We handle air cargo at several airports, and tractor drivers are our bottleneck. We need a driverless dolly: a self-propelled vehicle that carries one air container or pallet between terminal docks and aircraft loaders, and passes it across its side. It works outdoors all year among people and other vehicles. Docks stand close together, so it must turn on the spot and drive sideways.

The fleet grows by 40 vehicles a year. This is a middle-priced product: a vehicle that blocks a dock costs us more than a dearer part does. Two people must be able to free a dead one for towing.

| Need | Target or limit |
|---|---|
| Pallet | base 3,175 x 2,438 mm, up to 7,000 kg |
| Container | ALF: base 3,175 x 1,534 mm, 4,064 mm over its wings, 3,175 kg |
| Dock heights | 500 to 580 mm |
| Load arriving off line | up to 100 mm either way |
| Transfer | at least 15 m/min to powered docks; to unpowered racks too, without hand work |
| Load held against | pallet 0.3 g; container 0.4 g sideways |
| Speed, laden, level | at least 13 km/h |
| Ramp | 5%, 20 m long |
| Length, width, height | 7.0 x 3.1 x 3.6 m |
| Room for a spot turn | 7.5 m circle |
| Empty mass | at most 6,000 kg |
| Duty | 8 h a charge, moving a third of the time, laden for half of that; our chargers are 80 V |
| Safety | ISO 3691-4, including a 200 mm high test body lying on the apron |
| Weather | -20 to +40 °C, rain; electrics IP54 |

## Design

**What the wheels really see**

At the mass limit the laden vehicle weighs 13,000 kg, or 3,250 kg a wheel. Travel is not the worst case. As a pallet leaves, all 7,000 kg balances on the outermost roller row, 1,179 mm from the centreline, while the wheels stand at 970 mm. The near pair then carries 7,000 x (1,179 + 970) / 1,940 + 3,000 = 10,750 kg, so 5,380 kg or 53 kN a wheel. The far pair keeps about 2,250 kg, and still 1,500 if the vehicle weighs only 4,500, so nothing tips. This case sizes tyre, reducer, lift and edge rollers.

**Where wheels fit when the deck is at 508 mm**

Hiding the wheels under the deck would keep the vehicle short. The frame's top is at 395 mm, though, and tyre, lift and steering bearing would all have to fit below it. The tyre for this load is 508 mm across. So the wheels go into two end modules with a low deck between them, open at both sides. The modules also house battery, pump and electronics. Their inner walls slope at 45 degrees under the container's wings, 100 mm or more behind them, measured level, when it is centred.

A steered front axle cannot drive sideways. Two driven wheels with castors could, but a 5% ramp needs 6.4 kN for the slope and about 2.5 kN for rolling at 2%. That is 1,130 N m on each of two wheels, and only 570 on each of four. All four wheels are therefore driven and steered. They turn ±110 degrees; a spot turn needs 70 and docking 90.

**One wheel module, four times**

Each wheel has an 80 V, 5 kW motor and a 20:1 planetary hub. Motor speed of 3,200 rpm gives 15 km/h. Peak torque is 850 N m against the 570 needed. The hub is rated 60 kN radial against 53. The solid tyre is rated 4,000 kg rolling and 6,000 standing.

Turning a standing tyre takes roughly 0.7 x 32 kN x 0.06 m = 1.3 kN m. A 1.5 kW motor through 50:1 and a 114:19 gear pair gives 1.9 kN m. The turret hangs under a four-point slewing ring, whose seats are finished after welding because weld distortion would bind it.

**Meeting the dock's height**

A lifting deck would need a second frame in the lowest part of the vehicle. Instead each fork slides in its turret on two 60 mm rods, with a 70 mm cylinder between them on the steering axis. The piston area is 3,848 mm², so 53 kN takes 13.8 MPa of the 16 available. The stroke carries the deck from 493 to 593 mm. Under way the deck rides at 543 mm, and a valve opens each cylinder to an accumulator, so the wheel is sprung. For a transfer the valve shuts and the deck holds its height.

**Rollers that carry everything once**

Two rows of twelve rubber-covered rollers are 100 mm in diameter. As the load crests, one edge roller in each row takes 34.3 kN over 1,521 mm, between bearings 1,659 mm apart. M = 34.3 kN x (1,659/4 - 1,521/8) = 7.7 kN m. An 88.9 x 3.2 tube would reach 430 MPa, beyond S355; with an 8 mm wall it sees 204. Only the four edge rollers get the thick tube, 35 mm journals and spherical roller bearings in steel housings.

A 1.1 kW gear motor drives each row through roller-to-roller duplex chains. Its 240 N m peak pulls 6.3 kN on a 38.2 mm sprocket radius; the chain breaks at 44.5 kN. At 57 rpm the load moves 18 m/min.

**Catching and holding two sizes of load**

The bay is 3,270 mm long, and its mouth opens to 3,430 mm, so a pallet may arrive 127 mm off line. Polyethylene strips take the rubbing. The middle screw fixes each strip and the others stand in slots, because it grows and shrinks by about 7 mm at each end over 40 K.

Across the deck, a pallet meets steel blades that rise through the sills. At 0.3 g each of the four on a side takes 5.2 kN, 48 mm above its guide: 47 MPa in the 140 x 15 section there, and about 52 lower down, beside the window that lightens each blade. Gas springs raise them, so they come up if power fails. The narrower container never reaches them. Four 70 x 15 bolts slide over its base edge instead; 6.2 kN at 103 mm gives 52 MPa. Fore and aft a pallet leans on a 20 mm guide bar, 70 mm deep between inner legs 1,194 mm apart: 20.6 kN spread over 2,438 mm gives 92 MPa in the full section, and about 125 at the tapped hole in its middle.

**A frame for forty a year**

Four 250 x 100 x 5 hollow sections in S355 run lengthwise. With the load central and evenly shared, 63 kN m gives 77 MPa in each. As it crests, one outer beam would see 308 MPa if it got no help. The cross members do share the load, but this is the frame's tightest place.

At this volume, sawn sections and laser-cut, folded or rolled sheet need no dedicated tools. Bores and ring seats are machined after welding. The grey covers are double-curved, so they are vacuum-formed in ASA, which needs one simple tool for each shape and asks for draft and generous radii. Wheel hubs, motors, slewing rings, cylinders, valves, bearings, chains and most electronics are bought.

**Power, signals and stopping**

A 50 kWh, 80 V lithium iron phosphate battery sits in the rear module and the hydraulic pack in the front. The main power cables run inside one inner beam; signals, oil and the feed of the front's 24 V converter run in the other. Wheel cables drop through a 50 mm hole in each turret, with slack for steering and height.

Four spring brakes give 4 x 2,000 N m / 0.254 m = 31.5 kN, or 2.4 m/s² at 13,000 kg. From 15 km/h that takes 3.6 m on the level; down the 5% ramp it would take 4.5 m, so the controller holds the vehicle to 13 km/h there, which takes 3.4 m. The scanners' 5.5 m field leaves 0.46 s for detection and brake closing on the level, and 0.59 s down the ramp. Their plane lies 148 mm above the apron under way, 52 mm below the top of the 200 mm test body. At the ramp's foot it meets the slope about 2.6 m ahead, so the controller slows the vehicle to 8 km/h there, with a field of 2.3 m: it stops in 1.3 m at most, which leaves 0.46 s. At the ramp's head the plane passes over the test body from 52 mm / 5% = 1.04 m beyond the crest, only 0.7 m ahead of the vehicle's front as its wheels get there. A creeping speed, or a scanner that looks down, must be worked out for it before release.

**Building it and rescuing it**

The frame is welded, machined and painted first. At each corner the steering drive slides in, and the complete wheel module is lifted in from below. Then come rollers, stops and sills. Battery, pump and cabinets slide in from the ends; gantry, locks, guide bars and covers follow.

Each corner cover is a hinged door. Behind it the steering brake latches open and a hexagon winds the wheel straight, 75 turns for 90 degrees. The steering brake is then closed again, and the traction brakes are latched open for towing. The wheels have no trail, so the vehicle tows only straight or on an arc set by hand.

**Check against the brief**

*Loads and docks.* Both load sizes fit. Dock heights: met, 493 to 593 mm, with tyre squash to be measured. Off-line arrival: the mouth takes the pallet, 127 mm, but the force that slides 7,000 kg sideways over rubber is to be worked out against the guide bar's 20.6 kN; the container's wings lean out over the guides and leave it barely 100 mm, so that is to be tested. Transfer to powered docks: met, 18 m/min. Transfer to unpowered racks: missed. The last roller lies 220 mm inside the buffers' face, so the tail must be pulled across; before release each edge must get a pusher that comes up behind the tail and drives it past that face onto the rack, at the price of another mechanism there. It carries no weight, so the wheel loads stand; its stroke and its place among rollers and load stops are to be worked out. Holding at 0.3 g and 0.4 g: met by calculation. The 7,000 kg payload: wheels and rollers met with its weight centred along the vehicle; a tenth of the pallet's length off centre would put about 57 kN on one wheel, close to the hub's 60, so we still have to ask how far off centre your pallets are loaded. The outer beam's share of the load and the fatigue life of its welds are to be worked out, then proved with strain gauges as a full pallet crests.

*Driving.* Speed: met, 15 km/h. Ramp: met by calculation, 570 of the 850 N m that the motors give up to 2.5 m/s. That is twice their continuous 280, for the 10 s or so of the climb, so their heating is to be tested. Size: met, 6.23 x 2.80 m, and 3.27 m high under way. Spot turn: met, 6.65 m. Sideways travel: met. Empty mass: estimated at 4,500 to 5,100 kg, inside the limit; it is to be weighed.

*Duty.* Rolling takes 7.8 kW on average while moving. A third of that at 80% efficiency, plus 0.85 kW for the 24 V side, is 4.1 kW, or 33 kWh in 8 h, against 47 usable. Ramps, starts and lifting come on top: to be tested. The 80 V charging is met above 0 °C; below that these cells must not be charged, and the heater that the battery needs isn't in the model yet.

*Safety and weather.* ISO 3691-4, IP54 and the temperature range are to be tested; the scan plane has 52 mm in hand under way on the level, and misses the test body past a ramp's head. With the scanners 40 mm higher it would have only 12; a 25 mm step can lift the sprung body by more than that, and someone could be run over. The low scanners cost ground clearance: 117 mm is left under the rear mud shields under way, and 67 with the deck at its lowest. With the deck at its highest, 593 mm, the plane rises to 198 mm, with only 2 mm in hand, so the controller keeps the wheels braked while the deck is above 555 mm. With the front wheels on a 25 mm ridge, the far end of the field, 11.1 m from the rear axle, rises 25 x 11.1 / 5.35 = 52 mm as well, which leaves nothing: a lower plane, or a shorter field at less speed, must be settled before detection there is tested. Recovery by two people is to be tried; for a load caught half across, the roller motors' brakes need a hand release, which they lack. Wheel load over a 25 mm step at full speed is estimated at 53 kN on the 60 kN hub, also to be tested. Price is not costed. The model does not yet have the pushers at the edges, the battery's heater and the hand releases of the roller motors' brakes, which are all needed before release.

design.py (build123d, millimetres) builds the pieces and their assembly, and ends with product, the parts list, where each made piece names the folder of its shop programs. Its other words: bodies: what moves as one, the first standing still; joins: how the copies of a body hold; joints: a tree, each at 0 in the pose drawn; stops: copies that meet at the end of a range; couples: gears, screws, belts and cables; rolls: how it runs on the floor; springs: their two ends; cables: drawn only; order: each copy with the way it comes from, and how far; show: about six seconds of the product at work; along: threaded on before the wire is fixed; carries: the load of its use; yearly: how many are made in a year; spec: the ratings, loads, sizes and flows of such a product; drives: what moves each axis; tools: tool points with their payload. Part 1 of 6:

FILE: design.py
"""Driverless air-cargo dolly: a low roller deck between two end modules, on four steered, driven and height-trimmed wheels.

x runs across the vehicle, y along it (gantry at -y), z up from the apron. Both end modules are one design, drawn at +y.
"""
import math
from functools import cache

from build123d import *


def sin(a):
    return math.sin(math.radians(a))


def cos(a):
    return math.cos(math.radians(a))


def tan(a):
    return math.tan(math.radians(a))


def ring_of(pcd, count, first):
    """Points on a bolt circle."""
    return [(pcd / 2 * cos(first + 360 * k / count), pcd / 2 * sin(first + 360 * k / count)) for k in range(count)]


def four(x, y):
    return [(x, y), (-x, y), (-x, -y), (x, -y)]


SIDES = (1, -1)
CLEAR = {3: 3.4, 4: 4.5, 5: 5.5, 6: 6.6, 8: 9, 10: 11, 12: 13.5, 14: 15.5, 16: 17.5, 20: 22}  # ISO 273 clearance holes
RIVET_HOLE = {5: 7, 6: 9, 8: 11}  # sheet and hollow sections carry their threads in blind rivet nuts
STUD_L = 18

# ---- Load: IATA ALF container; the deck also takes the 3175 x 2438 pallet
ULD_BASE, ULD_TOP, ULD_W, ULD_H, ULD_KNEE = 3175, 4064, 1534, 1626, 511
ULD_EDGE_T, ULD_RECESS, ULD_RECESS_TOP, ULD_SILL = 19, 25, 54, 70  # the base edge of NAS 3610, which the locks grip
PAYLOAD_KG, ULD_KG = 7000, 3175  # a pallet, which the load stops hold, and a full ALF, which the locks hold

# ---- Roller deck; its plane is that of terminal roller decks
DECK_Z = 508
ROLLER_D, ROLLER_TUBE_D = 100, 88.9
# A plain roller on CS206 bearings, and one of the outermost row, which carries the whole load as it crests, on sealed 22207.
# Tube wall and its bored seat; diameters of the stub; width of the bearing; key to DIN 6885 A: width, height, depth in the shaft
PLAIN = dict(wall=3.2, seat=84, plug=38, collar=42, shoulder=36, journal=30, shaft=28, bearing=16, key=(8, 7, 4))
HEAVY = dict(wall=8, seat=75, plug=50, collar=54, shoulder=42, journal=35, shaft=35, bearing=28, key=(10, 8, 5))
ROLLER_Z = DECK_Z - ROLLER_D / 2
ROLLER_FROM, ROLLER_TO = 62, 1640
ROLLERS = 12
CHAIN_PITCH, CHAIN_ROW, SPROCKET_TEETH = 15.875, 16.59, 15  # ISO 606 10B-2: 44.5 kN, 7 times the pull at the motor's peak
SPROCKET_R = CHAIN_PITCH / 2 / sin(180 / SPROCKET_TEETH)
ROLLER_SPAN, DRIVE_SPAN = 13.5, 8.5  # centre distances, in pitches of the chain
ROLLER_PITCH = ROLLER_SPAN * CHAIN_PITCH
ROLLER_X = [(k - (ROLLERS - 1) / 2) * ROLLER_PITCH for k in range(ROLLERS)]
PLANK_X = [x + ROLLER_PITCH / 2 for x in ROLLER_X[:-1]]
BEARING_Y = (26, 1685)
BLOCK_H, BLOCK_L, BLOCK_W, BLOCK_BOLTS, BLOCK_FOOT = 42.9, 165, 48, 121, 17  # P206 pillow block
BLOCK_SLOT = (21, 17)  # each block settles where its roller puts it, up to 1.5 along the axis
EDGE_BLOCK_W, EDGE_BLOCK_D, EDGE_LIP_D, RACE_D, RACE_PRESS, SPOT_FACE = 40, 86, 64, 72, 0.02, (32, 1)  # the edge rollers' housings stand on the same holes; bore N7
STUB_PLUG, STUB_END, JOURNAL_PRESS, JOURNAL_R = 12, (3, 1790), 0.02, 1  # journals m6, blended into their shoulders
LANE_Y, SPROCKET_L, SPROCKET_HUB = (1731, 1770), 72, 58  # the two chain lanes
SPROCKET_Y = sum(LANE_Y) / 2
KEY_L, SET_SCREW_L = 70, 8
# The motor stands between the last two rollers, so that its chain pulls against the next one's
ROLLER_DRIVE_ANGLE = math.degrees(math.acos(ROLLER_SPAN / 2 / DRIVE_SPAN))
ROLLER_DRIVE = (PLANK_X[-1], ROLLER_Z + ROLLER_PITCH / 2 * tan(ROLLER_DRIVE_ANGLE))
DRIVE_PLATE_Y, DRIVE_PLATE_T, DRIVE_FLANGE_T, DRIVE_BOLTS, CHAIN_TAKE_UP = 1812, 10, 12, four(82, 25), 4
CRADLE_HALF, CRADLE_HIGH, DRIVE_GUSSET_X, DRIVE_GUSSET_T = 125, 65, 116, 8  # about the motor's axis
PLANK_W, PLANK_BOX, PLANK_H, PLANK_T, PLANK_END = 130, 44, 81.4, 4, 1705
RAIL_Y = (-BEARING_Y[1], 0, BEARING_Y[1])
LOAD_SENSOR_Y, LOAD_SENSOR_IN, LOAD_SENSOR_H, LOAD_SENSOR_SCREWS, SENSOR_LEAD_IN = (-1510, 0, 1510), 39, 6, (-85, 85), 12

# ---- Frame
RAIL_T, RAIL_END = 20, 1262  # the rollers, which sag 6 at most, pass 12.9 over the beams
RAIL_Z = ROLLER_Z - BLOCK_H
BEAM_TOP = RAIL_Z - RAIL_T
BEAM_W, BEAM_H, BEAM_WALL, BEAM_R, BEAM_END = 100, 250, 5, 10, 2130
CROSS_W, CROSS_H, CROSS_WALL, CROSS_R = 60, 100, 4, 8
INNER_X, OUTER_X = 544, 1190
FRAME_X = OUTER_X + BEAM_W / 2
DUCT_Y, DUCT_X, DUCT_D = 1890, 548, 60  # where cables leave the inner beams
HOSE_HOLE = (2040, 460)  # through both webs, to the load stops

# ---- Sills and load stops
SKIN = 4
SILL_IN, SILL_EDGE, SILL_X, SILL_KNEE, SILL_LOW, SILL_END = 1221, 1280, 1344, 410, 225, 1797  # nips at the rollers are under 5
PLANK_Z = RAIL_Z + PLANK_H
SILL_BOLT_Z, BUFFER_Z = (265, 350), (235, 485)  # the buffers end under the sill's top, out of the load's way
SILL_EYES = [(1610, 30), (1610, 72), (1215, 30), (1215, 72), (500, 30)]  # along the sill, down its chamfer
STOP_Y, BLADE_Y, BLADE_W, BLADE_T, BLADE_TOP, STOP_STROKE = 690, 340, 140, 15, 596, 100
TIE_Z, TIE_EYE_Z, BLADE_WINDOW = (250, 290), 272, (80, 120, 360)
GUIDE_Z, GUIDE_W, GUIDE_T, GUIDE_PLAY = (335, 480), 180, 30, 0.5
BRACKET_T = 20  # a sill bracket backs the outer leg of each guide
BRACKET_OFF = BLADE_Y + (GUIDE_W + BRACKET_T) / 2
SILL_BOLT_Y, BUFFER_Y = (-1735, BRACKET_OFF - STOP_Y, STOP_Y - BRACKET_OFF, 1735), (-STOP_Y - BRACKET_OFF, STOP_Y + BRACKET_OFF)
PIN_Z, SPRING_X, SPRING_D, SPRING_EYE_T = (262, 460), 45, 19, 6
STOP_RAM_X, STOP_RAM_BOLTS = 27, [(-24, 365), (24, 365)]

# ---- End modules
HALF_W = 1350
INSIDE_X = HALF_W - SKIN
NOSE_Y, SIDE_Y, WALL_Y, SEAM_Y, TONGUE_Y, FRONT_Y = 1660, 1800, 2170, 2600, 2690, 3010
ARCH_Z, BAND_Z, KNEE_Z, ROOF_Z, HUMP_Z = 350, 655, 1005, 1400, 1610
SLOPE = WALL_Y - KNEE_Z  # the 45 degree wall is y - z = SLOPE; it stays 100 or more from the container's wings
SLOPE_FOOT_Y, NOSE_LAP_Y, NOSE_KNEE, NOSE_UP = 1865, 1905, 565, 28
SLOPE_COVER_W, SLOPE_COVER_L, SLOPE_COVER_T, SLOPE_COVER_UP = 2620, 354, 1.5, 243
SLOPE_SCREWS = [(212 * k, s * 159) for k in range(-6, 7) for s in SIDES]  # close enough to squeeze the gasket evenly
SLOPE_OPENINGS = [(-935, 510), (0, 1080), (935, 510)]  # middle and width
SIDE_RIB, SIDE_SCREWS = ((1870, 2595), (580, 600)), [(1835, 590), (2050, 440)]  # into the nose's cap, and a hose clip's
TOW_PAD, TOW_PAD_T, TOW_SCREWS, SKIRT_PLUG = (835, 292, 394), 15, [(x, z) for x in (640, 810) for z in (315, 370)], (-170, 350)
TOW_EYE, TOW_EYE_D = (2830, 255), 40
CORNER_R, SHOULDER_R, LEAN, DRAFT, SIDE_DRAFT = 280, 150, 4, 3, 4
CREASE, CREASE_ANGLE = ((SIDE_Y, 580), (2120, 335)), 10
HUMP_TOP, HUMP_FOOT, HUMP_R, HUMP_Y, ROOF_IN = 370, 480, 60, 2650, 450
RIB_X, COVER_IN, CENTRE_HALF, TONGUE_X = (560, 705), 690, 595, (900, 1130)
COVER_T, CENTRE_T = 3, 3.7  # what forming leaves of 6 mm sheet
COVER_GAP, WASHER_T = 3, 3
FOAM_T, FOAM_W, SEAL_GAP, SLOPE_GAP = 5, 19, 3.2, 3.5  # foam seals are squeezed 36%, and 30% under the slope cover
HUMP_END, FLANGE_W, FLANGE_FOOT = HUMP_Y + COVER_GAP - SEAL_GAP, 30, 12  # the flange that the centre cover's edge seals on
WEB_X, WEB_T, OUTER_WEB_X = INNER_X + BEAM_W / 2, 6, FRAME_X  # the webs lap the beams' side walls
TOE_Y, LAP = 1800, (1900, 165)
FLOOR_Y, FLOOR_T, BEARER_Y = 1950, 6, 2790
FLOOR_Z = BEAM_TOP + FLOOR_T
BULKHEAD_Y, BULKHEAD_T = 2210, 8
NOSE_SCREWS, STRIP_SCREWS, STRIP_Z = (-1200, -400, 400, 1200), (-1050, -525, 0, 525, 1050), 521
STRIP_HALF, STRIP_T, STRIP_H, STRIP_TIP, FUNNEL_ANGLE = 1199.5, 25, 30, 8, 24
STRIP_GROWTH = 8  # each end of the strip comes and goes with the weather: it has this room, and so have its screws in their slots
BAR_T, BAR_BACK, BAR_DEEP, BAR_END, BAR_SEAT = 20, 1708, 1734, 1860, (70, 20)  # the guide bar behind each strip
BAR_Z, BAR_SEATS_AT = STRIP_Z - BAR_T / 2, [(x, (TOE_Y + BAR_END) / 2) for x in (WEB_X + WEB_T / 2, OUTER_WEB_X + BULKHEAD_T / 2)]
# Container locks: at each corner of the ALF a bolt slides out of the nose, into the recess over the base edge
LOCK_W, LOCK_T, LOCK_PLAY, LOCK_STROKE, LOCK_LEAD_IN = 70, 15, 6, 150, (15, 30)
LOCK_X = ULD_W / 2 - ULD_RECESS + LOCK_PLAY + LOCK_W / 2
LOCK_TIP, LOCK_GUIDE_Y, LOCK_GUIDE_W, LOCK_GUIDE_T, LOCK_PINS, LOCK_EYE_T = 1515, (1670, 1760), 110, 25, (1805, 2195), 14
LOCK_SLOT = (LOCK_W + 2 * GUIDE_PLAY, LOCK_T + 2 * GUIDE_PLAY)
HATCH, HATCH_W, HATCH_H, HATCH_SCREWS = (890, 1222), 500, 290, four(230, 125)
FAN_X, FAN_SCREWS = 108, (-62, 62)
LID_Y, LID_W, LID_L, LID_SCREWS, HANDLE_SCREWS = 2410, 650, 470, four(300, 205) + [(300, 0), (0, 205), (-300, 0), (0, -205)], (-70, 70)
LID_OPENING, GASKET_T, LID_GAP = (550, 360), 2, 1.5  # the heads of the rivet nuts stop the lid at a squeeze of 25%
LAMP, INDICATOR = (876, 400), (986, 400)  # across, and down the front from the brow
DOOR_HANDLE, CENTRE_SCREW_X, CENTRE_RUN = (725, 250), 578, (60, 500)
SIDE_SWITCH = (2260, 890)
MARKER, BEACON, TOP_LATCH = (2470, 1090), (1110, 2380), (985, 2620)
EDGE_AT, EDGE_Z, EDGE_SCREWS, EDGE_T = 19, 925, (-200, 0, 200), 6  # the corner cover is a door, hinged on its outer edge
HINGE_L, KNUCKLES, KNUCKLE_D, HINGE_OUT, LEAF_W, LEAF_T, LEAF_SCREW = 450, 9, 10, 6, 30, 3, 18
DOOR_SWING, DOOR_PLAY, LATCH_LIFT = 90 + SIDE_DRAFT, 0.2, 90  # the door hangs clear of the rib by its paint
LATCH_PIN, LATCH_T, LATCH_REACH = (15, 15.5), 13, 85
SOCKET_Y, SOCKET_RISE, SOCKET_SCREWS = (2280, 2440), 95, (36, -36)  # on the hump's flank
PANEL_W, PANEL_HOLE, PANEL_SCREWS, ISOLATOR_DEPTH, ISOLATOR_STUDS = 128, 98, four(56, 56), 70, 28  # the second place, for isolator or key switch
# Centre of the round between roof and front
_top, _front = TONGUE_Y * sin(DRAFT) + ROOF_Z * cos(DRAFT) - SHOULDER_R, FRONT_Y * cos(LEAN) + BAND_Z * sin(LEAN) - SHOULDER_R
BROW = ((_front * cos(DRAFT) - _top * sin(LEAN)) / cos(LEAN + DRAFT), (_top * cos(LEAN) - _front * sin(DRAFT)) / cos(LEAN + DRAFT))
FACE = 90 - LEAN
# Centre cover, from the hump down: station along the nose line, half-widths of the shield's crest and foot, its height
BROW_RUN = 340  # stations taken by the round
SHIELD = [(-240, 370, 480, 204), (-100, 366, 476, 199), (0, 358, 468, 178), (90, 345, 455, 130), (180, 332, 440, 88), (270, 322, 425, 62),
          (400, 312, 408, 54), (640, 292, 386, 54), (940, 258, 352, 54), (1050, 215, 318, 52), (1130, 150, 262, 42), (1260, 80, 200, 10)]
SHIELD_LOW = FLOOR_Z + 2.5

# ---- Wheel modules, drawn about the steering axis with the outside at +x
WHEEL_X, WHEEL_Y = 970, 2675
TYRE_D, TYRE_W, RIM_D, TYRE_BAND = 508, 203, 406.4, 6  # press-on solid tyre 20 x 8 x 16
RIM_BORE, RIM_SEAT, RIM_PRESS = 379, 386, 0.1  # the band is sold 0.7 under size, and is drawn as stretched
AXLE_Z = TYRE_D / 2
DISC_T, DISC_AT, HUB_D, WHEEL_BOLTS = 15, -20, 250, ring_of(300, 8, 22.5)
CHEEK_IN, CHEEK_T, CHEEK_HALF, SPIGOT_D, SPINDLE_BOLTS = 110, 25, 160, 220, ring_of(258, 8, 22.5)
MOTOR_AT, MOTOR_BOLTS = 137, ring_of(196, 4, 45)
CHEEK_FIXTURE, MOUNT_FIXTURE, ADAPTER_FIXTURE = ring_of(258, 4, 45), ring_of(580, 4, 45), four(25, 94)  # holes that hold them on the mill
TURRET_FIXTURE, DISC_FIXTURE = four(130, 75), ring_of(330, 4, 0)
BLOCK_Z, BLOCK_T, SOCKET_DEPTH, GUSSET_T = 523, 25, 10, 15
ROD_D, ROD_Y, ROD_L, ROD_PLAY, ROD_CHROME = 60, 97, 435, 0.08, 0.025
SOCKET_D, SOCKET_SPIGOT, SOCKET_L, ROD_SUNK, ROD_SHRINK = 88, 85, 80, 70, 0.06  # each rod is shrunk into a boss that is welded through the fork
BUSH_PRESS, BUSH_CLOSES, NIPPLE_Z = 0.09, 0.07, 180  # a bush is bored larger by what the press and the rod's chrome take back
SLEEVE_D, SLEEVE_FOOT, SLEEVE_SPIGOT, SLEEVE_L, CHAMBER_D, CHAMBER_L = 88, 110, 106, 295, 92, 65  # the rod's boss rises into the chamber
BUSH_D, BUSH_L, BUSH_FLANGE, BUSH_FLANGE_T, WIPER_D, WIPER_T = 70, 50, 80, 12, 70, 7
TURRET_Z, TURRET_T, TURRET_D, CABLE_X, CABLE_HOLE = 569, 20, 450, -118, 50
RAM_D, RAM_BOLTS, RAM_HEAD_Z, SWIVEL_L, LIFT_RANGE = 40, four(58, 20), 250, 55, (-15, 85)
PISTON_D, RAM_HEAD_W, LEG_VALVE_L, LEG_VALVE_SCREWS, ACCUMULATOR_X, SOLENOID_H = 70, 90, 90, [(-19, 232), (19, 232)], 98, 50
TURRET_TOP, MOUNT_T, SEAT_CUT = TURRET_Z + TURRET_T, 20, 2  # both seats of the slewing ring are finished after welding, and each cut leaves a pilot
RING_Z, MOUNT_Z = TURRET_TOP - SEAT_CUT, BAND_Z - MOUNT_T
RING_BORE, RING_PILOT, INNER_BOLTS, OUTER_BOLTS = 310, 378, ring_of(340, 8, 22.5), ring_of(416, 8, 22.5)
GUARD_R, GUARD_T, GUARD_H, SPLASH_T, GUARD_GAP = 314, 3, 70, 1.5, 3
SPLASH_BORE, SPLASH_CLEAR, SPLASH_SCREWS = 350, 30, ring_of(416, 4, 0)  # the ring's bolts pass through it and bear on the turret plate
MODULE, RING_TEETH, PINION_TEETH, PINION_W, PINION_BORE, BACKLASH, ROOT_R = 4, 114, 19, 40, 32, 0.3, 1.9
PINION_X, PINION_Z = -MODULE * (RING_TEETH + PINION_TEETH) / 2, RING_Z + 2
GEAR_NIPPLES = [(-MODULE * RING_TEETH / 2 * cos(33), s * MODULE * RING_TEETH / 2 * sin(33)) for s in SIDES]  # one each side of the pinion: every tooth that meshes passes under one
ADAPTER_T, ADAPTER_BORE, ADAPTER_BOLTS, REDUCER_BOLTS = 20, 110, four(60, 94), ring_of(165, 4, 45)
REDUCER_Z, REDUCER_L, STEER_MOTOR_BOLTS = BAND_Z + ADAPTER_T, 190, ring_of(122, 4, 45)
STEER_RANGE, STRIKER_R, STRIKER = 110, 256, (20, 40, 56)
TURRET_EAR, EAR_RELIEF = STRIKER_R - STRIKER[0] / 2, 1  # the striker is welded to the ear's end; the ear lies under the ground seat
SWITCHES = [(STRIKER_R * cos(STEER_RANGE + 8), s * STRIKER_R * sin(STEER_RANGE + 8)) for s in SIDES]  # they trip 3 degrees past the range
JUNCTION, JUNCTION_SCREWS = (40, -350), (-90, 90)
HANGER_ANGLE, HANGER_R, HANGER_T, HANGER_BOLTS = 38, 372, 8, [(340, -26), (340, 26)]
HANGER_CABLE = (342 * cos(56), 342 * sin(56))
SCANNER_R, SCANNER_Z, SCANNER_SCREWS, BUTTON_Z = 440, 200, (-62, 62), 314  # under way the scan plane meets a person who lies on the apron (ISO 3691-4)
REAR_SCANNER_X, REAR_REACH, REAR_BRACKET_TOP = 1025, 55, 470  # behind each rear wheel and its mud shield, where it sees along tail and flank
MUD_T, MUD_X, MUD_LOW, SCANNER_GUARD_R, SCANNER_BODY, REAR_LEAD = 5, (-165, 55), SCANNER_Z - 118, 83, 62, (33, SCANNER_Z - 30)
WHEEL_RATIO, STEER_RATIO = 20, 50

# ---- Battery, hydraulics and cabinets
PACK_Y, PACK_L, PACK_BOLTS = 2560, 660, [(x, 2580 + y) for x, y in four(525, 270)]
# The battery's guard lies behind the centre cover, and bolts to pads that the battery slides out between
PACK_GUARD_HALF, PACK_GUARD_T, PACK_GUARD_RUN, PACK_BAR_RUN, PACK_PAD_IN, PACK_PAD_T, PACK_GUARD_BOLTS = 554, 3, (290, 845), (420, 720), 508, 30, four(532, 22)
PUMP_BOLTS = [(x, 2600 + y) for x, y in four(330, 130)]
FEET_T = 16  # bolted from under the floor
VALVE_Y, VALVE_BOLTS = 2070, (-150, 150)
LEDGE_W, LEDGE_T, CABINET_Z, CABINET_Y = 130, 10, 1020, 2550
CABINET_W, CABINET_L, CABINET_H, CABINET_T, CABINET_BOLTS, HOOD_L = 1040, 660, 230, 2.5, [(485, 308), (-485, 308)], 560
FLOOR_LIP_Y, FLOOR_LIP_W, FLOOR_LIP_H = 290, 910, 45  # folded down between the ledges, it keeps the cabinet's floor up against the hood's front
CLIP_T, CLIP_BACK, CLIP_LIP = 8, 30, 15  # two clips hold the rear edges of cabinet and hood, so all their screws are at the open front
VENT_D, VENT_W, VENT_Z, VENT_SCREWS, GLAND_D, GLAND_X = 122, 160, 105, (-71, 71), 26, (-185, 0)
ENTRY_Z, ENTRY_PITCH, ENTRY_SCREWS = 150, 21, (-268, 268)
# Each cable through an entry plate: its way, counted from the middle, and its diameter. All four plates have the first lot, and each some of the second
CORNER_WAYS = {"lock": (-9, 6), "trunk": (-8, 10), "wheel monitor": (-7, 6), "wheel encoder": (-6, 8), "wheel U": (-5, 12), "wheel V": (-4, 12), "wheel W": (-3, 12), "wheel brake": (-2, 6),
               "steering": (4, 12), "steering encoder": (5, 6), "steering monitor": (7, 6), "scanner": (8, 8), "stop": (9, 6)}
WAYS = CORNER_WAYS | {"plus": (-11, 16), "minus": (-10, 16), "bus": (-11, 10), "feed": (-10, 9), "aerial": (-1, 6), "rollers": (0, 12), "roller encoder": (1, 7), "pilot": (0, 5),
                      "pump U": (-1, 10), "pump V": (0, 10), "pump W": (1, 10), "valves": (2, 10), "battery": (10, 6), "gantry": (10, 6), "ethernet": (11, 6)}
MORE_WAYS = {"A": "bus, feed, aerial, rollers, roller encoder", "B": "plus, minus, pump U, pump V, pump W, valves, gantry, ethernet",
             "C": "plus, minus, rollers, roller encoder", "D": "bus, feed, pilot, valves, battery"}
DRIVER_X, DRIVER_H, DRIVER_SCREWS = 350, 70, (-165, 165)
SLOTS, SLOT_SCREWS = [(-150, -180), (0, -180), (150, -180), (-150, -10), (-170, 170), (170, 170)], (-62, 62)
FUSES_AT, FUSES_W, FUSES_EARS = (75, -10), 276, (-75, 75)
BOARD_AT, BOARD_W, BOARD_L, BOARD_T, BOARD_HOLES, STANDOFF = (0, 170), 160, 100, 1.6, four(74, 44), 12
PLUGS = {"supply": (-56, -39), "computer": (-32, -41), "gantry": (-10, -41), "spare": (12, -41), "rollers": (34, -41), "safety": (57, -41), "bus": (0, 40), "valves": (-42, 40),
         **{f"{name} {s}": (s * 72, y) for name, y in (("driver", 24), ("trunk", 4), ("fan", -14)) for s in SIDES}}  # on the board; 1 and -1 are the sides
GANTRY_HOLE, SENSOR_HOLE, HOOP_HOLE, DRAIN_Y = 26, 24, 20, 2960
HOOD_SCREWS, HOOD_LIP, SEAL_W, SEAL_T = [(538, 220), (-538, 220)], 20, 14, 4  # rubber seals are squeezed 20%

# ---- Gantry
TUBE_D, BRACE_D, TUBE_WALL, SAW_OVER = 36, 28, 2, 2  # hole saws are 2 over the tube that they notch for
POST_X, HOOP_Y, FRAME_Y, FOOT_T, FOOT_W = 735, 2200, 2600, 10, 130
FOOT_Z, RUNG_Z, WING_Z, RING_HIGH, APEX_Z = ROOF_Z + FOOT_T, 1667, 2180, 2790, 3010
FOOT_BOLTS = [(POST_X + x, 2400 + y) for x, y in four(45, 140)]
HOOP = [(POST_X, FOOT_Z), (POST_X, 2030), (640, 2520), (290, APEX_Z)]
STRUT_KNEES = [(540, 2440), (580, 2660), (700, RING_HIGH)]
WING_X, WING_Y, WING_R, RING_X, RING_R, HOOP_R = 1270, (2250, 2800), 200, 930, 160, 250
SIGN_T, SIGN_LOW, DISPLAY_W, DISPLAY_H, DISPLAY_Z, DISPLAY_SCREWS = 3, 2420, 890, 180, 2630, four(432, 79)
NECK_Y, NECK_HALF, LIDAR_Y, RISER_H, LIDAR_SCREWS = 2450, (330, 130), 2360, 67, (-28, 28)
CAMERA_Y, CAMERA_H, CAMERA_SCREWS, CAMERA_PLATE_T = 2462, 44, (-28, 28), 3
GNSS, LIGHT_BAR, LIGHT_BAR_SCREWS = (800, 2380), (640, 2380), (-90, 90)


# ======================================================================== modelling features

def block(x, y, z, mode=Mode.ADD):
    """A box between two limits on each axis."""
    with Locations((min(x), min(y), min(z))):
        Box(abs(x[1] - x[0]), abs(y[1] - y[0]), abs(z[1] - z[0]), align=Align.MIN, mode=mode)


def boss(d, z0, z1, points=((0, 0),), plane=Plane.XY, mode=Mode.ADD):
    """Cylinders from z0 to z1 above points of a plane."""
    with Locations(*[plane.location * Pos(x, y, (z0 + z1) / 2) for x, y in points]):
        Cylinder(d / 2, abs(z1 - z0), mode=mode)


def bore(d, z0, z1, points=((0, 0),), plane=Plane.XY):
    boss(d, z0, z1, points, plane, Mode.SUBTRACT)


def blind(d, depth, z, points=((0, 0),), plane=Plane.XY, way=-1):
    """Blind tapped holes from height z: the thread, and under it the tapping drill with its point."""
    core = d - {6: 1, 8: 1.25, 12: 1.75, 20: 2.5}[d]
    for x, y in points:
        outline = [(0, 0), (d / 2, 0), (d / 2, depth), (core / 2, depth), (core / 2, depth + d / 2), (0, depth + d / 2 + core / 2 / tan(59))]
        add(plane.location * Pos(x, y, z) * lathe([(r, way * h) for r, h in outline]), mode=Mode.SUBTRACT)


def countersink(d, place):
    """A cone of 90 degrees that narrows along the place's z."""
    add(place * lathe([(0, 0), (d / 2, 0), (0, d / 2)]), mode=Mode.SUBTRACT)


def lathe(outline):
    """A solid of revolution about z from corners (radius, z) or (radius, z, blend)."""
    with BuildPart() as part:
        with BuildSketch(Plane.XZ) as sketch:
            Polygon(*[c[:2] for c in outline], align=None)
            for r, z, blend in (c for c in outline if len(c) == 3):
                fillet(sketch.vertices().sort_by_distance((r, z, 0))[0], blend)
        revolve(axis=Axis.Z)
    return part.part


def prism(corners, plane, z0, z1, mode=Mode.ADD):
    """Extrudes an outline of corners (u, v) or (u, v, radius) from z0 to z1 above a plane."""
    with BuildSketch(mode=Mode.PRIVATE) as sketch:
        Polygon(*[c[:2] for c in corners], align=None)
        for u, v, radius in (c for c in corners if len(c) == 3):
            fillet(sketch.vertices().sort_by_distance((u, v, 0))[0], radius)
    extrude(plane.offset(z0).location * sketch.sketch, amount=z1 - z0, dir=plane.z_dir, mode=mode)


def rounded(w, h, radius, u=0, v=0):
    """Corners of a rectangle with round corners."""
    return [(u + x, v + y, radius) for x, y in four(w / 2, h / 2)]


def both(half):
    """An outline from its right half, mirrored about u = 0."""
    return half + [(-u, *rest) for u, *rest in reversed(half)]


def folded(path, radius, thickness, plane, z0, z1):
    """Extrudes a bent sheet: one face follows the path with its radii, the metal lies on the path's left."""
    with BuildLine(mode=Mode.PRIVATE) as line:
        FilletPolyline(*path, radius=radius)
    section = Face(Wire(line.edges()).offset_2d(thickness, side=Side.LEFT))
    extrude(plane.offset(z0).location * section, amount=z1 - z0, dir=plane.z_dir)


def at(origin, z_dir=(0, 0, 1), x_dir=None):
    return Plane(origin, x_dir=x_dir, z_dir=z_dir).location


def brow(angle, off=0, run=0):
    """(y, z) on the end module's nose line: angle round the brow from upright, offset outward, run on along the tangent."""
    return (BROW[0] + (SHOULDER_R + off) * sin(angle) + run * cos(angle), BROW[1] + (SHOULDER_R + off) * cos(angle) - run * sin(angle))


def brow_corner(off):
    return brow(DRAFT, off, (SHOULDER_R + off) * tan((FACE - DRAFT) / 2))


def teeth(count):
    """Involute spur gear outline, 20 degrees, with a tooth on +x."""
    pitch = MODULE * count / 2
    base, tip, root = pitch * cos(20), pitch + MODULE, pitch - 1.25 * MODULE
    involute = lambda r: math.degrees(math.sqrt(r * r / base / base - 1) - math.acos(base / r))
    half = lambda r: 90 / count - math.degrees(BACKLASH / 2 / pitch) + involute(pitch) - involute(r)
    point = lambda r, a: (r * cos(a), r * sin(a))
    low = max(base, root)
    radii = [low + (tip - low) * f for f in (0, 0.1, 0.3, 0.6, 1)]
    foot = half(low) + math.degrees(ROOT_R / root) * (low > root)
    edges = []
    for a in (360 * k / count for k in range(count)):
        for s in SIDES:
            edges.append(Edge.make_spline([Vector(point(r, a + s * half(r))) for r in radii]))
            if low > root:
                edges.append(Edge.make_line(point(root + ROOT_R, a + s * half(low)), point(low, a + s * half(low))))
                edges.append(Edge.make_tangent_arc(point(root + ROOT_R, a + s * half(low)), point(-1, a + s * half(low)), point(root, a + s * foot)))
        edges.append(Edge.make_three_point_arc(point(tip, a - half(tip)), point(tip, a), point(tip, a + half(tip))))
        edges.append(Edge.make_three_point_arc(point(root, a + foot), point(root, a + 180 / count), point(root, a + 360 / count - foot)))
    return Face(Wire(edges))


ACROSS = Plane.YZ  # (y, z), normal +x
ALONG = Plane.XZ  # (x, z), normal -y
UP_Y = Plane((0, 0, 0), x_dir=(1, 0, 0), z_dir=(0, 1, 0))  # normal +y
FRONT = Plane((0, *brow(FACE)), x_dir=(1, 0, 0), z_dir=(0, sin(FACE), cos(FACE)))  # (x, run down the front)
WALL = Plane((0, WALL_Y, 0), x_dir=(1, 0, 0), z_dir=(0, -1, 0))  # (x, z) on the upright inner wall
RAMP = Plane((0, SLOPE_FOOT_Y, SLOPE_FOOT_Y - SLOPE), x_dir=(1, 0, 0), z_dir=(0, -1, 1))  # (x, up the slope)
_flank = Vector(HUMP_FOOT - HUMP_TOP, 0, HUMP_Z - ROOF_Z - 2).normalized()
FLANK = Plane((-HUMP_FOOT, 0, ROOF_Z + 2), x_dir=(0, -1, 0), z_dir=(-_flank.Z, 0, _flank.X))  # (-y, up the hump's flank)
_chamfer = Vector(SILL_X - SILL_EDGE, 0, SILL_KNEE - PLANK_Z).normalized()
CHAMFER = Plane((SILL_EDGE, 0, PLANK_Z), x_dir=_chamfer, z_dir=(-_chamfer.Z, 0, _chamfer.X))  # (down the sill's chamfer, y)
EDGE = Plane((HALF_W - COVER_T - EDGE_AT * sin(SIDE_DRAFT), SEAM_Y + EDGE_AT * cos(SIDE_DRAFT), EDGE_Z),
             x_dir=(-sin(SIDE_DRAFT), cos(SIDE_DRAFT), 0), z_dir=(cos(SIDE_DRAFT), sin(SIDE_DRAFT), 0))  # inside the corner cover's side
KEEPER = Plane((TOP_LATCH[0], TONGUE_Y, ROOF_Z + COVER_T), x_dir=(1, 0, 0), z_dir=(0, sin(DRAFT), cos(DRAFT)))  # on the corner cover's top
HINGE = EDGE.from_local_coords((-LEAF_SCREW, 0, COVER_T + HINGE_OUT))  # the middle of the door's axis
HINGE_SCREWS = [(HINGE.Y + DOOR_PLAY - LEAF_SCREW, EDGE_Z + DOOR_PLAY + z) for z in EDGE_SCREWS]  # on the side plate
AXLE = Plane((0, 0, AXLE_Z), x_dir=(0, 0, 1), z_dir=(-1, 0, 0))  # z points inboard


# ======================================================================== frame

def hollow_section(w, h, wall, radius, plane, z0, z1):
    prism(rounded(w, h, radius), plane, z0, z1)
    prism(rounded(w - 2 * wall, h - 2 * wall, radius - wall), plane, z0, z1, Mode.SUBTRACT)


def make_outer_beam():
    with BuildPart() as part:
        hollow_section(BEAM_W, BEAM_H, BEAM_WALL, BEAM_R, ALONG, -BEAM_END, BEAM_END)
        screws = [(s * STOP_Y + y, z - BEAM_TOP + BEAM_H / 2) for s in SIDES for y, z in STOP_RAM_BOLTS]
        bore(RIVET_HOLE[8], 0, BEAM_W, screws, ACROSS)
    return part.part


def make_inner_beam():
    """Doubles as a cable duct: power in one, signals and oil in the other."""
    with BuildPart() as part:
        hollow_section(BEAM_W, BEAM_H, BEAM_WALL, BEAM_R, ALONG, -BEAM_END, BEAM_END)
        bore(DUCT_D, 0, BEAM_H, [(DUCT_X - INNER_X, s * DUCT_Y) for s in SIDES])
        bore(10, -BEAM_H, 0, [(0, s * DUCT_Y) for s in SIDES])  # drains
    return part.part


def make_end_beam():
    with BuildPart() as part:
        hollow_section(BEAM_W, BEAM_H, BEAM_WALL, BEAM_R, ACROSS, -FRAME_X, FRAME_X)
    return part.part


def cross_member(length):
    with BuildPart() as part:
        hollow_section(CROSS_W, CROSS_H, CROSS_WALL, CROSS_R, ACROSS, -length / 2, length / 2)
    return part.part


def make_middle_member():
    return cross_member(2 * INNER_X - BEAM_W)


def make_side_member():
    return cross_member(OUTER_X - INNER_X - BEAM_W)


def make_floor_bearer():
    return cross_member(2 * WEB_X)


def rail(width, rows):
    with BuildPart() as part:
        block((-RAIL_END, RAIL_END), (-width / 2, width / 2), (-RAIL_T, 0))
        bore(14, -RAIL_T, 0, [(x + s * BLOCK_BOLTS / 2, y) for x in ROLLER_X for s in SIDES for y in rows])
        bore(8, -RAIL_T, 0, [(x, 0) for x in PLANK_X])
    return part.part


def make_centre_rail():
    return rail(100, (-BEARING_Y[0], BEARING_Y[0]))


def make_end_rail():
    return rail(50, (0,))


def make_sill_bracket():
    """Spans the beam's wall from corner to corner; its horn backs a stop guide."""
    out, low, high = SILL_X - SKIN - FRAME_X, BEAM_TOP - BEAM_H + BEAM_R, GUIDE_Z[1] - 10
    with BuildPart() as part:
        prism([(0, low), (20, low), (out, 235), (out, 380), (55, 380), (GUIDE_T, high), (0, high)], ALONG, -BRACKET_T / 2, BRACKET_T / 2)
        blind(8, 24, out, [(0, z) for z in SILL_BOLT_Z], ACROSS)
    return part.part


def make_sill():
    with BuildPart() as part:
        folded([(SILL_X, SILL_LOW), (SILL_X, SILL_KNEE), (SILL_EDGE, PLANK_Z), (SILL_IN, PLANK_Z)], 3 * SKIN, SKIN, ALONG, -SILL_END, SILL_END)
        for y in (s * STOP_Y + t * BLADE_Y for s in SIDES for t in SIDES):
            block((FRAME_X - 2, FRAME_X + BLADE_T + 3), (y - BLADE_W / 2 - 3, y + BLADE_W / 2 + 3), (PLANK_Z - SKIN, PLANK_Z), Mode.SUBTRACT)
        bore(CLEAR[8], SILL_X - SKIN, SILL_X, [(y, z) for y in SILL_BOLT_Y + BUFFER_Y for z in SILL_BOLT_Z], ACROSS)
        bore(32, -SKIN, 0, [(down, s * y) for y, down in SILL_EYES for s in SIDES], CHAMFER)  # inspection holes
    return part.part


def make_buffer():
    low, high = BUFFER_Z
    with BuildPart() as part:
        prism([(0, -45), (55, -32, 14), (55, 32, 14), (0, 45)], Plane.XY, low, high)
        prism([(20, high), (55, high), (55, high - 15)], ALONG, -45, 45, Mode.SUBTRACT)  # lead-in
        bore(CLEAR[8], 0, 55, [(0, z) for z in SILL_BOLT_Z], ACROSS)
        bore(20, 16, 55, [(0, z) for z in SILL_BOLT_Z], ACROSS)
    return part.part


def make_buffer_backing():
    """Fills the wedge between the sill's chamfer and the top of a buffer."""
    low, high = SILL_KNEE + 10, BUFFER_Z[1] - 5
    back = lambda z: (SILL_KNEE - z) * (SILL_X - SILL_EDGE) / (PLANK_Z - SILL_KNEE)
    with BuildPart() as part:
        prism([(0, low), (0, high), (back(high), high), (back(low), low)], ALONG, -BRACKET_T / 2, BRACKET_T / 2)
    return part.part


# ======================================================================== end module

def side_shell():
    """Side plate and roof in one, rolled over the shoulder; the lower tail is folded in."""
    (y0, z0), (y1, z1) = CREASE
    with BuildPart() as part:
        folded([(HALF_W, ARCH_Z - 100), (HALF_W, ROOF_Z), (ROOF_IN, ROOF_Z)], SHOULDER_R, SKIN, ALONG, -TONGUE_Y, -SIDE_Y)
        prism([(y0, z0), (SIDE_Y, SIDE_Y - SLOPE), (WALL_Y, KNEE_Z), (WALL_Y, ROOF_Z), (TONGUE_Y, ROOF_Z), (TONGUE_Y, ARCH_Z),
               (y1 + 12, ARCH_Z), (y1, z1)], ACROSS, 0, HALF_W, Mode.INTERSECT)
        prism([(TONGUE_X[0], TONGUE_Y), (TONGUE_X[1], SEAM_Y), (HALF_W, SEAM_Y), (HALF_W, TONGUE_Y)], Plane.XY, 0, ROOF_Z, Mode.SUBTRACT)
        hinge = Axis((INSIDE_X - 2 * SKIN, y0, z0), (0, y1 - y0, z1 - z0))
        revolve(Face(Wire.make_polygon([(INSIDE_X, y0, z0), (HALF_W, y0, z0), (HALF_W, y1, z1), (INSIDE_X, y1, z1)])), hinge, CREASE_ANGLE)
        tail = Face(Wire.make_polygon([(INSIDE_X, y0, z0), (INSIDE_X, y0, 200), (INSIDE_X, 2075, 150), (INSIDE_X, 2090, 270), (INSIDE_X, y1, z1)]))
        add(Solid.extrude(tail, (SKIN, 0, 0)).rotate(hinge, CREASE_ANGLE))
        bore(CLEAR[10], INSIDE_X, HALF_W, [MARKER, SIDE_SWITCH], ACROSS)
        bore(CLEAR[6], INSIDE_X, HALF_W, SIDE_SCREWS[:1], ACROSS)
        bore(RIVET_HOLE[6], INSIDE_X, HALF_W, SIDE_SCREWS[1:] + HINGE_SCREWS, ACROSS)
        bore(RIVET_HOLE[6], ROOF_Z - SKIN, ROOF_Z, [TOP_LATCH])
        bore(CLEAR[10], ROOF_Z - SKIN, ROOF_Z, FOOT_BOLTS + [BEACON])
        bore(GANTRY_HOLE, ROOF_Z - SKIN, ROOF_Z, [(POST_X, HOOP_Y)])  # gantry cable
    return part.part


@cache
def make_side_shell_a():
    return side_shell()


def make_side_shell_b():
    with BuildPart() as part:
        add(mirror(make_side_shell_a(), Plane.YZ, mode=Mode.PRIVATE))
    return part.part


def make_side_rib():
    """Runs along the side plate, a little below the line of the skirt's top edge."""
    with BuildPart() as part:
        block((-SKIN / 2, SKIN / 2), *SIDE_RIB)
    return part.part


def hump_line():
    return both([(HUMP_FOOT, ROOF_Z + 2), (HUMP_TOP, HUMP_Z)])


def make_inner_wall():
    """Slopes to clear the container's wings, then stands upright and closes roof and hump."""
    inside = SKIN / _flank.Z
    with BuildPart() as part:
        folded([(WALL_Y, HUMP_Z), (WALL_Y, KNEE_Z), (SLOPE_FOOT_Y, SLOPE_FOOT_Y - SLOPE)], 2 * SKIN, SKIN, ACROSS, -INSIDE_X, INSIDE_X)
        prism(both([(INSIDE_X, 0), (INSIDE_X, ROOF_Z - SKIN, SHOULDER_R - SKIN + 0.5), (ROOF_IN - 1, ROOF_Z - SKIN), (ROOF_IN - 1, ROOF_Z + 2),
                    (HUMP_FOOT - inside - 0.5, ROOF_Z + 2), (HUMP_TOP - inside + 1.5, HUMP_Z - SKIN, HUMP_R - SKIN)]), ALONG, -FRONT_Y, 0, Mode.INTERSECT)
        for s in SIDES:
            prism(rounded(HATCH_W - 80, HATCH_H - 70, 30, s * HATCH[0], HATCH[1]), WALL, -SKIN, 0, Mode.SUBTRACT)
            bore(RIVET_HOLE[6], -SKIN, 0, [(s * HATCH[0] + x, HATCH[1] + z) for x, z in HATCH_SCREWS], WALL)
        for x, w in SLOPE_OPENINGS:
            prism(rounded(w, SLOPE_COVER_L - 96, 30, x, SLOPE_COVER_UP), RAMP, -SKIN, 0, Mode.SUBTRACT)
        bore(RIVET_HOLE[6], -SKIN, 0, [(x, NOSE_UP) for x in NOSE_SCREWS] + [(x, SLOPE_COVER_UP + v) for x, v in SLOPE_SCREWS], RAMP)
    return part.part


def make_slope_cover():
    """Comes off for the roller motor, the valve block and the battery's terminals."""
    with BuildPart() as part:
        prism(rounded(SLOPE_COVER_W, SLOPE_COVER_L, 10), Plane.XY, 0, SLOPE_COVER_T)
        bore(CLEAR[6], 0, SLOPE_COVER_T, SLOPE_SCREWS)
    return part.part


def make_slope_gasket():
    """Sticks under the slope cover, round all three openings and inside the screws."""
    w, h = SLOPE_COVER_W - 110, SLOPE_COVER_L - 54
    with BuildPart() as part:
        prism(rounded(w, h, 40), Plane.XY, -FOAM_T, 0)
        prism(rounded(w - 2 * FOAM_W, h - 2 * FOAM_W, 40 - FOAM_W), Plane.XY, -FOAM_T, 0, Mode.SUBTRACT)
    return part.part


FLANK_SCREWS = [(u - SOCKET_Y[0], SOCKET_RISE) for u in SOCKET_SCREWS] + [(u - SOCKET_Y[1], SOCKET_RISE + v) for u, v in PANEL_SCREWS]


def make_hump():
    with BuildPart() as part:
        folded(hump_line(), HUMP_R, SKIN, ALONG, SKIN - HUMP_END, -WALL_Y)
        prism(rounded(*LID_OPENING, 30, 0, LID_Y), Plane.XY, HUMP_Z - SKIN, HUMP_Z, Mode.SUBTRACT)
        bore(RIVET_HOLE[6], HUMP_Z - SKIN, HUMP_Z, [(x, LID_Y + y) for x, y in LID_SCREWS])
        bore(50, -SKIN - 2, 2, [(-SOCKET_Y[0], SOCKET_RISE)], FLANK)
        prism(rounded(PANEL_HOLE, PANEL_HOLE, 9, -SOCKET_Y[1], SOCKET_RISE), FLANK, -SKIN - 2, 2, Mode.SUBTRACT)
        bore(RIVET_HOLE[5], -SKIN - 2, 2, FLANK_SCREWS, FLANK)
    return part.part


def hump_arch(thickness):
    """A band inside the hump's end, whose feet run out over the roof as far as the centre cover does."""
    foot = ROOF_Z + FLANGE_FOOT
    knee = HUMP_FOOT - (FLANGE_FOOT - 2) * _flank.X / _flank.Z
    outside = both([(CENTRE_HALF, ROOF_Z), (CENTRE_HALF, foot), (knee, foot, 2 * HUMP_R), (HUMP_TOP, HUMP_Z, HUMP_R)])
    inside = both([(HUMP_FOOT - FLANGE_W, ROOF_Z), (HUMP_TOP - FLANGE_W / 2, HUMP_Z - FLANGE_W, HUMP_R - FLANGE_W)])
    with BuildPart() as part:
        prism(outside + inside[::-1], ALONG, -thickness, 0)
    return part.part


def make_hump_flange():
    return hump_arch(SKIN)


def make_hump_gasket():
    return hump_arch(FOAM_T)


def make_lid():
    with BuildPart() as part:
        prism(rounded(LID_W, LID_L, 15), Plane.XY, 0, 3)
        bore(CLEAR[6], 0, 3, LID_SCREWS + [(x, 0) for x in HANDLE_SCREWS])
    return part.part


def make_lid_gasket():
    """Sticks under the lid, inside its screws."""
    w, length = LID_OPENING
    with BuildPart() as part:
        prism(rounded(w + 26, length + 26, 43), Plane.XY, -GASKET_T, 0)
        prism(rounded(w + 2, length + 2, 31), Plane.XY, -GASKET_T, 0, Mode.SUBTRACT)
    return part.part


def make_handle():
    with BuildPart() as part:
        prism(both([(82, 0), (82, 48, 22)]), ALONG, -12, 12)
        prism(both([(58, 0), (58, 32, 10)]), ALONG, -12, 12, Mode.SUBTRACT)
        bore(6, 0, 14, [(x, 0) for x in HANDLE_SCREWS])
    return part.part


def make_hatch():
    with BuildPart() as part:
        prism(rounded(HATCH_W, HATCH_H, 15), Plane.XY, 0, 3)
        bore(CLEAR[6], 0, 3, HATCH_SCREWS)
        bore(100, 0, 3, [(FAN_X, 0)])
        bore(RIVET_HOLE[5], 0, 3, [(FAN_X + x, 0) for x in FAN_SCREWS])
    return part.part


def make_fan():
    with BuildPart() as part:
        boss(142, 0, 6)
        boss(98, -40, 0)
        for d in (88, 62, 36):  # grille
            extrude(Plane.XY.offset(2) * Face(Wire.make_circle(d / 2), [Wire.make_circle(d / 2 - 8)]), amount=4, mode=Mode.SUBTRACT)
        bore(CLEAR[5], 0, 6, [(x, 0) for x in FAN_SCREWS])
    return part.part


def make_skirt():
    """The band round the end module, rolled at both corners."""
    with BuildPart() as part:
        folded(both([(HALF_W, SEAM_Y), (HALF_W, FRONT_Y)]), CORNER_R, SKIN, Plane.XY, 280, BAND_Z)
        prism(both([(RIB_X[0], BAND_Z), (RIB_X[0], FLOOR_Z, 12)]), ALONG, -FRONT_Y, -SEAM_Y, Mode.SUBTRACT)
        for s in SIDES:
            prism([(s * x, *rest) for x, *rest in [(885, 280), (940, 375, 30), (1060, 375, 30), (1100, ARCH_Z, 20), (HALF_W, ARCH_Z), (HALF_W, 280)]],
                  ALONG, -FRONT_Y, -SEAM_Y, Mode.SUBTRACT)
        bore(CLEAR[10], -FRONT_Y, SKIN - FRONT_Y, [(s * x, z) for s in SIDES for x, z in TOW_SCREWS] + [SKIRT_PLUG], ALONG)
    return part.part


def make_tow_pad():
    """Behind the skirt, welded to a web. A recovery bar bolts to the two pads; in service, screws shut their threads."""
    end, low, high = TOW_PAD
    with BuildPart() as part:
        block((WEB_X + WEB_T, end), (-TOW_PAD_T / 2, TOW_PAD_T / 2), (low, high))
        bore(10, -TOW_PAD_T, TOW_PAD_T, TOW_SCREWS, ALONG)
    return part.part


def make_rib():
    """Rolled strip between the covers, whose edges lie on it."""
    foot = (BROW[1] + SHOULDER_R * cos(FACE) - BAND_Z) / sin(FACE) - 0.5
    with BuildPart() as part:
        folded([brow(FACE, 0, foot), brow_corner(0), (TONGUE_Y + 0.2, ROOF_Z)], SHOULDER_R, SKIN, ACROSS, *RIB_X)
        bore(RIVET_HOLE[6], -SKIN, 0, [(CENTRE_SCREW_X, r) for r in CENTRE_RUN], FRONT)
    return part.part


def make_rib_b():
    with BuildPart() as part:
        add(mirror(make_rib(), Plane.YZ, mode=Mode.PRIVATE))
    return part.part


UNDER = SLOPE + SKIN * math.sqrt(2)  # the sloping wall's inner face
# A web's toe, from the slope down: the guide bar's abutment and ledge, then a taper on the beam's side wall
TOE = [(BAR_END, BAR_END - UNDER), (BAR_END, BAR_Z - BAR_SEAT[1]), (TOE_Y, BAR_Z - BAR_SEAT[1]), (TOE_Y, BEAM_TOP - 60, 40), (*LAP, 40)]

def make_web():
    """Carries the wheel mounting plate into the side wall of the inner beam."""
    end, (y, z) = BEAM_END + BEAM_W, TOW_EYE
    with BuildPart() as part:
        prism(TOE + [(BEAM_END, LAP[1]), (BEAM_END, BEAM_TOP), (end, BEAM_TOP), (end, 290), (y - 90, 290), (y - 40, z - 50, 40), (y + 40, z - 50, 40), (y + 90, 290),
                     (FRONT_Y - SKIN, 290), (FRONT_Y - SKIN - 0.2, BAND_Z), (*brow_corner(-SKIN - 0.2), SHOULDER_R - SKIN), (TONGUE_Y, ROOF_Z - SKIN - 0.2),
                     (WALL_Y + SKIN, ROOF_Z - SKIN), (WALL_Y + SKIN, WALL_Y + SKIN - UNDER)], ACROSS, 0, WEB_T)
        for w, h, y, z in ((540, 220, CABINET_Y, 1190), (540, 200, CABINET_Y, 840), (200, 150, 2055, 585)):
            prism(rounded(w, h, 50, y, z), ACROSS, 0, WEB_T, Mode.SUBTRACT)
        bore(DUCT_D, 0, WEB_T, [HOSE_HOLE], ACROSS)
        bore(TOW_EYE_D, 0, WEB_T, [TOW_EYE], ACROSS)
    return part.part


def make_outer_web():
    """Carries the wheel mounting plate into the side wall of the outer beam, and closes the end beam.."""
    end, low, high = BEAM_END + BEAM_W, BEAM_TOP - BEAM_H, 960
    with BuildPart() as part:
        prism(TOE + [(BEAM_END - 20, LAP[1]), (BEAM_END, low), (end, low), (end, BEAM_TOP), (BULKHEAD_Y, BEAM_TOP), (BULKHEAD_Y, BAND_Z), (2560, BAND_Z), (2560, 700),
                     (2200, high), (high + UNDER, high)], ACROSS, 0, BULKHEAD_T)
        bore(DUCT_D, 0, BULKHEAD_T, [HOSE_HOLE], ACROSS)
        bore(10, 0, BULKHEAD_T, [(end - BEAM_W / 2, low + 16)], ACROSS)  # drain
    return part.part


def make_bulkhead():
    with BuildPart() as part:
        block((WEB_X + WEB_T, INSIDE_X), (BEAM_TOP, MOUNT_Z), (0, BULKHEAD_T))
    return part.part


HANGER = Plane.XY.rotated((0, 0, HANGER_ANGLE))


@cache
def make_mounting_plate_a():
    """Seat of the slewing ring, which is faced in the welded frame.."""
    x0, x1, y0, y1 = WEB_X + WEB_T - WHEEL_X, INSIDE_X - WHEEL_X, BULKHEAD_Y - WHEEL_Y, FRONT_Y - SKIN - 0.3 - WHEEL_Y
    with BuildPart() as part:
        prism([(x0, y0), (x1, y0), (x1, y1, CORNER_R - SKIN + 0.3), (x0, y1)], Plane.XY, 0, MOUNT_T)
        bore(RING_BORE, 0, MOUNT_T)
        bore(RING_PILOT + 0.2, 0, SEAT_CUT)
        bore(100, 0, MOUNT_T, [(PINION_X, 0)])
        bore(CLEAR[12], 0, MOUNT_T, INNER_BOLTS)
        bore(CLEAR[8], 0, MOUNT_T, MOUNT_FIXTURE)
        bore(12, 0, MOUNT_T, [(PINION_X + x, y) for x, y in ADAPTER_BOLTS])
        bore(18, 0, MOUNT_T, SWITCHES)
        bore(10, 0, MOUNT_T, HANGER_BOLTS, HANGER)
        bore(6, 0, MOUNT_T, GEAR_NIPPLES)  # over the ring's teeth
        bore(5, 0, MOUNT_T, [(JUNCTION[0] + x, JUNCTION[1]) for x in JUNCTION_SCREWS])
        bore(SENSOR_HOLE, 0, MOUNT_T, [HANGER_CABLE])  # scanner and stop button cables
    return part.part


def make_mounting_plate_b():
    with BuildPart() as part:
        add(mirror(make_mounting_plate_a(), Plane.YZ, mode=Mode.PRIVATE))
    return part.part


def make_gear_guard():
    """A hoop under the mounting plate, round gear ring and pinion; the turret's splash plate shuts it from below."""
    with BuildPart() as part:
        boss(2 * (GUARD_R + GUARD_T), -GUARD_H, 0)
        bore(2 * GUARD_R, -GUARD_H, 0)
    return part.part


def make_floor():
    with BuildPart() as part:
        block((-WEB_X, WEB_X), (FLOOR_Y, FRONT_Y - SKIN), (0, FLOOR_T))
        bore(CLEAR[10], 0, FLOOR_T, PACK_BOLTS + PUMP_BOLTS)
        bore(CLEAR[8], 0, FLOOR_T, [(x, VALVE_Y) for x in VALVE_BOLTS])
        bore(SENSOR_HOLE, 0, FLOOR_T, [(0, DRAIN_Y)])  # drain
    return part.part


def make_ledge():
    half, (x, y) = CABINET_L / 2 + CLIP_BACK + 5, CABINET_BOLTS[0]
    with BuildPart() as part:
        block((WEB_X - LEDGE_W, WEB_X), (-half, half), (-LEDGE_T, 0))
        bore(8, -LEDGE_T, 0, [(x, s * y) for s in SIDES])
    return part.part


def make_cabinet_clip():
    """Stands on a ledge; the cabinet's floor slides under its lower lip, and the hood under its upper one."""
    edge, floor, hood = -CABINET_L / 2 - 1, CABINET_T + 0.3, CABINET_H + HOOD_T + 0.3
    lip = lambda z: [(edge, z), (edge + CLIP_LIP - 4, z), (edge + CLIP_LIP, z + 3), (edge + CLIP_LIP, z + 20), (edge, z + 20)]
    with BuildPart() as part:
        prism([(edge - CLIP_BACK, 0), (edge, 0), *lip(floor), *lip(hood)[:-1], (edge - CLIP_BACK, hood + 20)], ACROSS, -CLIP_T / 2, CLIP_T / 2)
    return part.part


def make_drive_plate():
    """A cradle that the gear motor lifts out of; raising it in the slots of its flange tensions both its chains."""
    (x, z), half, shoulder = ROLLER_DRIVE, 66, BAR_Z - BAR_SEAT[1] - 5
    top, bottom = z + CRADLE_HIGH, z - half - CHAIN_TAKE_UP
    with BuildPart() as part:
        prism([(OUTER_WEB_X, BEAM_TOP), (OUTER_WEB_X, shoulder), (x + CRADLE_HALF, shoulder, 10), (x + CRADLE_HALF, top, 10), (x + half, top), (x + half, bottom, half - 1),
               (x - half, bottom, half - 1), (x - half, top), (x - CRADLE_HALF, top, 10), (x - CRADLE_HALF, BEAM_TOP)], ALONG, -DRIVE_PLATE_T, 0)
        bore(10, -DRIVE_PLATE_T, 0, [(x + u, z + v) for u, v in DRIVE_BOLTS], ALONG)
    return part.part


def make_drive_gusset():
    """One behind each arm of the cradle takes the chains' twist to the end beam; the outer one also stands on the long beam."""
    back, top, end = DRIVE_PLATE_Y + DRIVE_PLATE_T, ROLLER_DRIVE[1] + CRADLE_HIGH - 10, BEAM_END + 60
    with BuildPart() as part:
        prism([(back, BEAM_TOP), (end, BEAM_TOP), (end, BEAM_TOP + 25), (2020, BEAM_TOP + 40, 100), (back + 18, top), (back, top)], ACROSS, -DRIVE_GUSSET_T / 2, DRIVE_GUSSET_T / 2)
    return part.part


# The funnel, in plan: each horn of the guide bar stands 2 proud of the strip's tip, and the strip's lead-in carries its line on
HORN = Vector(STRIP_HALF + 0.5, NOSE_Y - STRIP_TIP - 2)
MOUTH = Vector(INSIDE_X, HORN.Y + (INSIDE_X - HORN.X) * tan(FUNNEL_ANGLE))
STRIP_END, STRIP_SLOTS = STRIP_HALF - STRIP_GROWTH, [x for x in STRIP_SCREWS if x]
STRIP = both([(STRIP_END, 0), (STRIP_END, STRIP_TIP), (STRIP_END - (STRIP_T - STRIP_TIP) / tan(FUNNEL_ANGLE), STRIP_T)])
STRIP_HEAD = 17.92  # ISO 10642 M8
LOCK_NOTCH = LOCK_W + 6
STRIP_NOTCH = LOCK_NOTCH + STRIP_GROWTH


def make_guide_bar():
    """Takes the load's thrust fore and aft, funnels it in and carries the locks; its four legs butt on the webs."""
    (inner, _), (outer, _) = BAR_SEATS_AT
    shelf_x, shelf_y = LOCK_X + LOCK_GUIDE_W / 2 + 10, LOCK_GUIDE_Y[1] + 5
    with BuildPart() as part:
        prism(both([(HORN.X, NOSE_Y + SKIN), (HORN.X, HORN.Y), (MOUTH.X, MOUTH.Y), (MOUTH.X, MOUTH.Y + 20), (outer + 25, BAR_END), (outer - 25, BAR_END), (outer - 25, BAR_BACK, 10),
                    (shelf_x, BAR_BACK, 20), (shelf_x, shelf_y, 10), (inner + 25, shelf_y, 10), (inner + 25, BAR_END), (inner - 25, BAR_END), (inner - 25, BAR_DEEP, 10)]), Plane.XY, 0, BAR_T)
        bore(CLEAR[12], 0, BAR_T, [(s * x, y) for s in SIDES for x, y in BAR_SEATS_AT])
        blind(8, 20, NOSE_Y + SKIN, [(x, -BAR_T / 2) for x in STRIP_SCREWS], UP_Y, 1)
    return part.part


def make_bar_seat():
    width, thick = BAR_SEAT
    with BuildPart() as part:
        block((-width / 2, width / 2), ((TOE_Y - BAR_END) / 2, (BAR_END - TOE_Y) / 2), (-thick, 0))
        bore(12, -thick, 0)
    return part.part


def make_guide_strip():
    """Polyethylene rubbing strip with lead-ins; the two leave a bay of 3270. The middle screw fixes it, and it slides under the others."""
    sunk = (STRIP_HEAD - CLEAR[8]) / 2
    with BuildPart() as part:
        prism(STRIP, Plane.XY, -STRIP_H / 2, STRIP_H / 2)
        with BuildSketch(UP_Y):
            Circle(CLEAR[8] / 2)
            with Locations([(x, 0) for x in STRIP_SLOTS]):
                SlotCenterToCenter(2 * STRIP_GROWTH, CLEAR[8])
        extrude(amount=STRIP_T, mode=Mode.SUBTRACT)
        chamfer([edge for wire in part.faces().sort_by(Axis.Y)[-1].inner_wires() for edge in wire.edges()], sunk)
        for s in SIDES:  # the lock bolts pass over it
            block((s * (LOCK_X - STRIP_NOTCH / 2), s * (LOCK_X + STRIP_NOTCH / 2)), (0, STRIP_T), (BAR_T / 2 - 1, STRIP_H / 2), Mode.SUBTRACT)
    return part.part


NOSE_OFF, NOSE_R, BAR_TOP = SLOPE - SKIN * math.sqrt(2), 3 * SKIN, BAR_Z + BAR_T  # its lap lies on the sloping wall
NOSE_LINE = [(NOSE_LAP_Y, NOSE_LAP_Y - NOSE_OFF), (SLOPE_FOOT_Y - SLOPE + NOSE_OFF, SLOPE_FOOT_Y - SLOPE), (NOSE_Y, NOSE_KNEE), (NOSE_Y, STRIP_Z - STRIP_H / 2)]
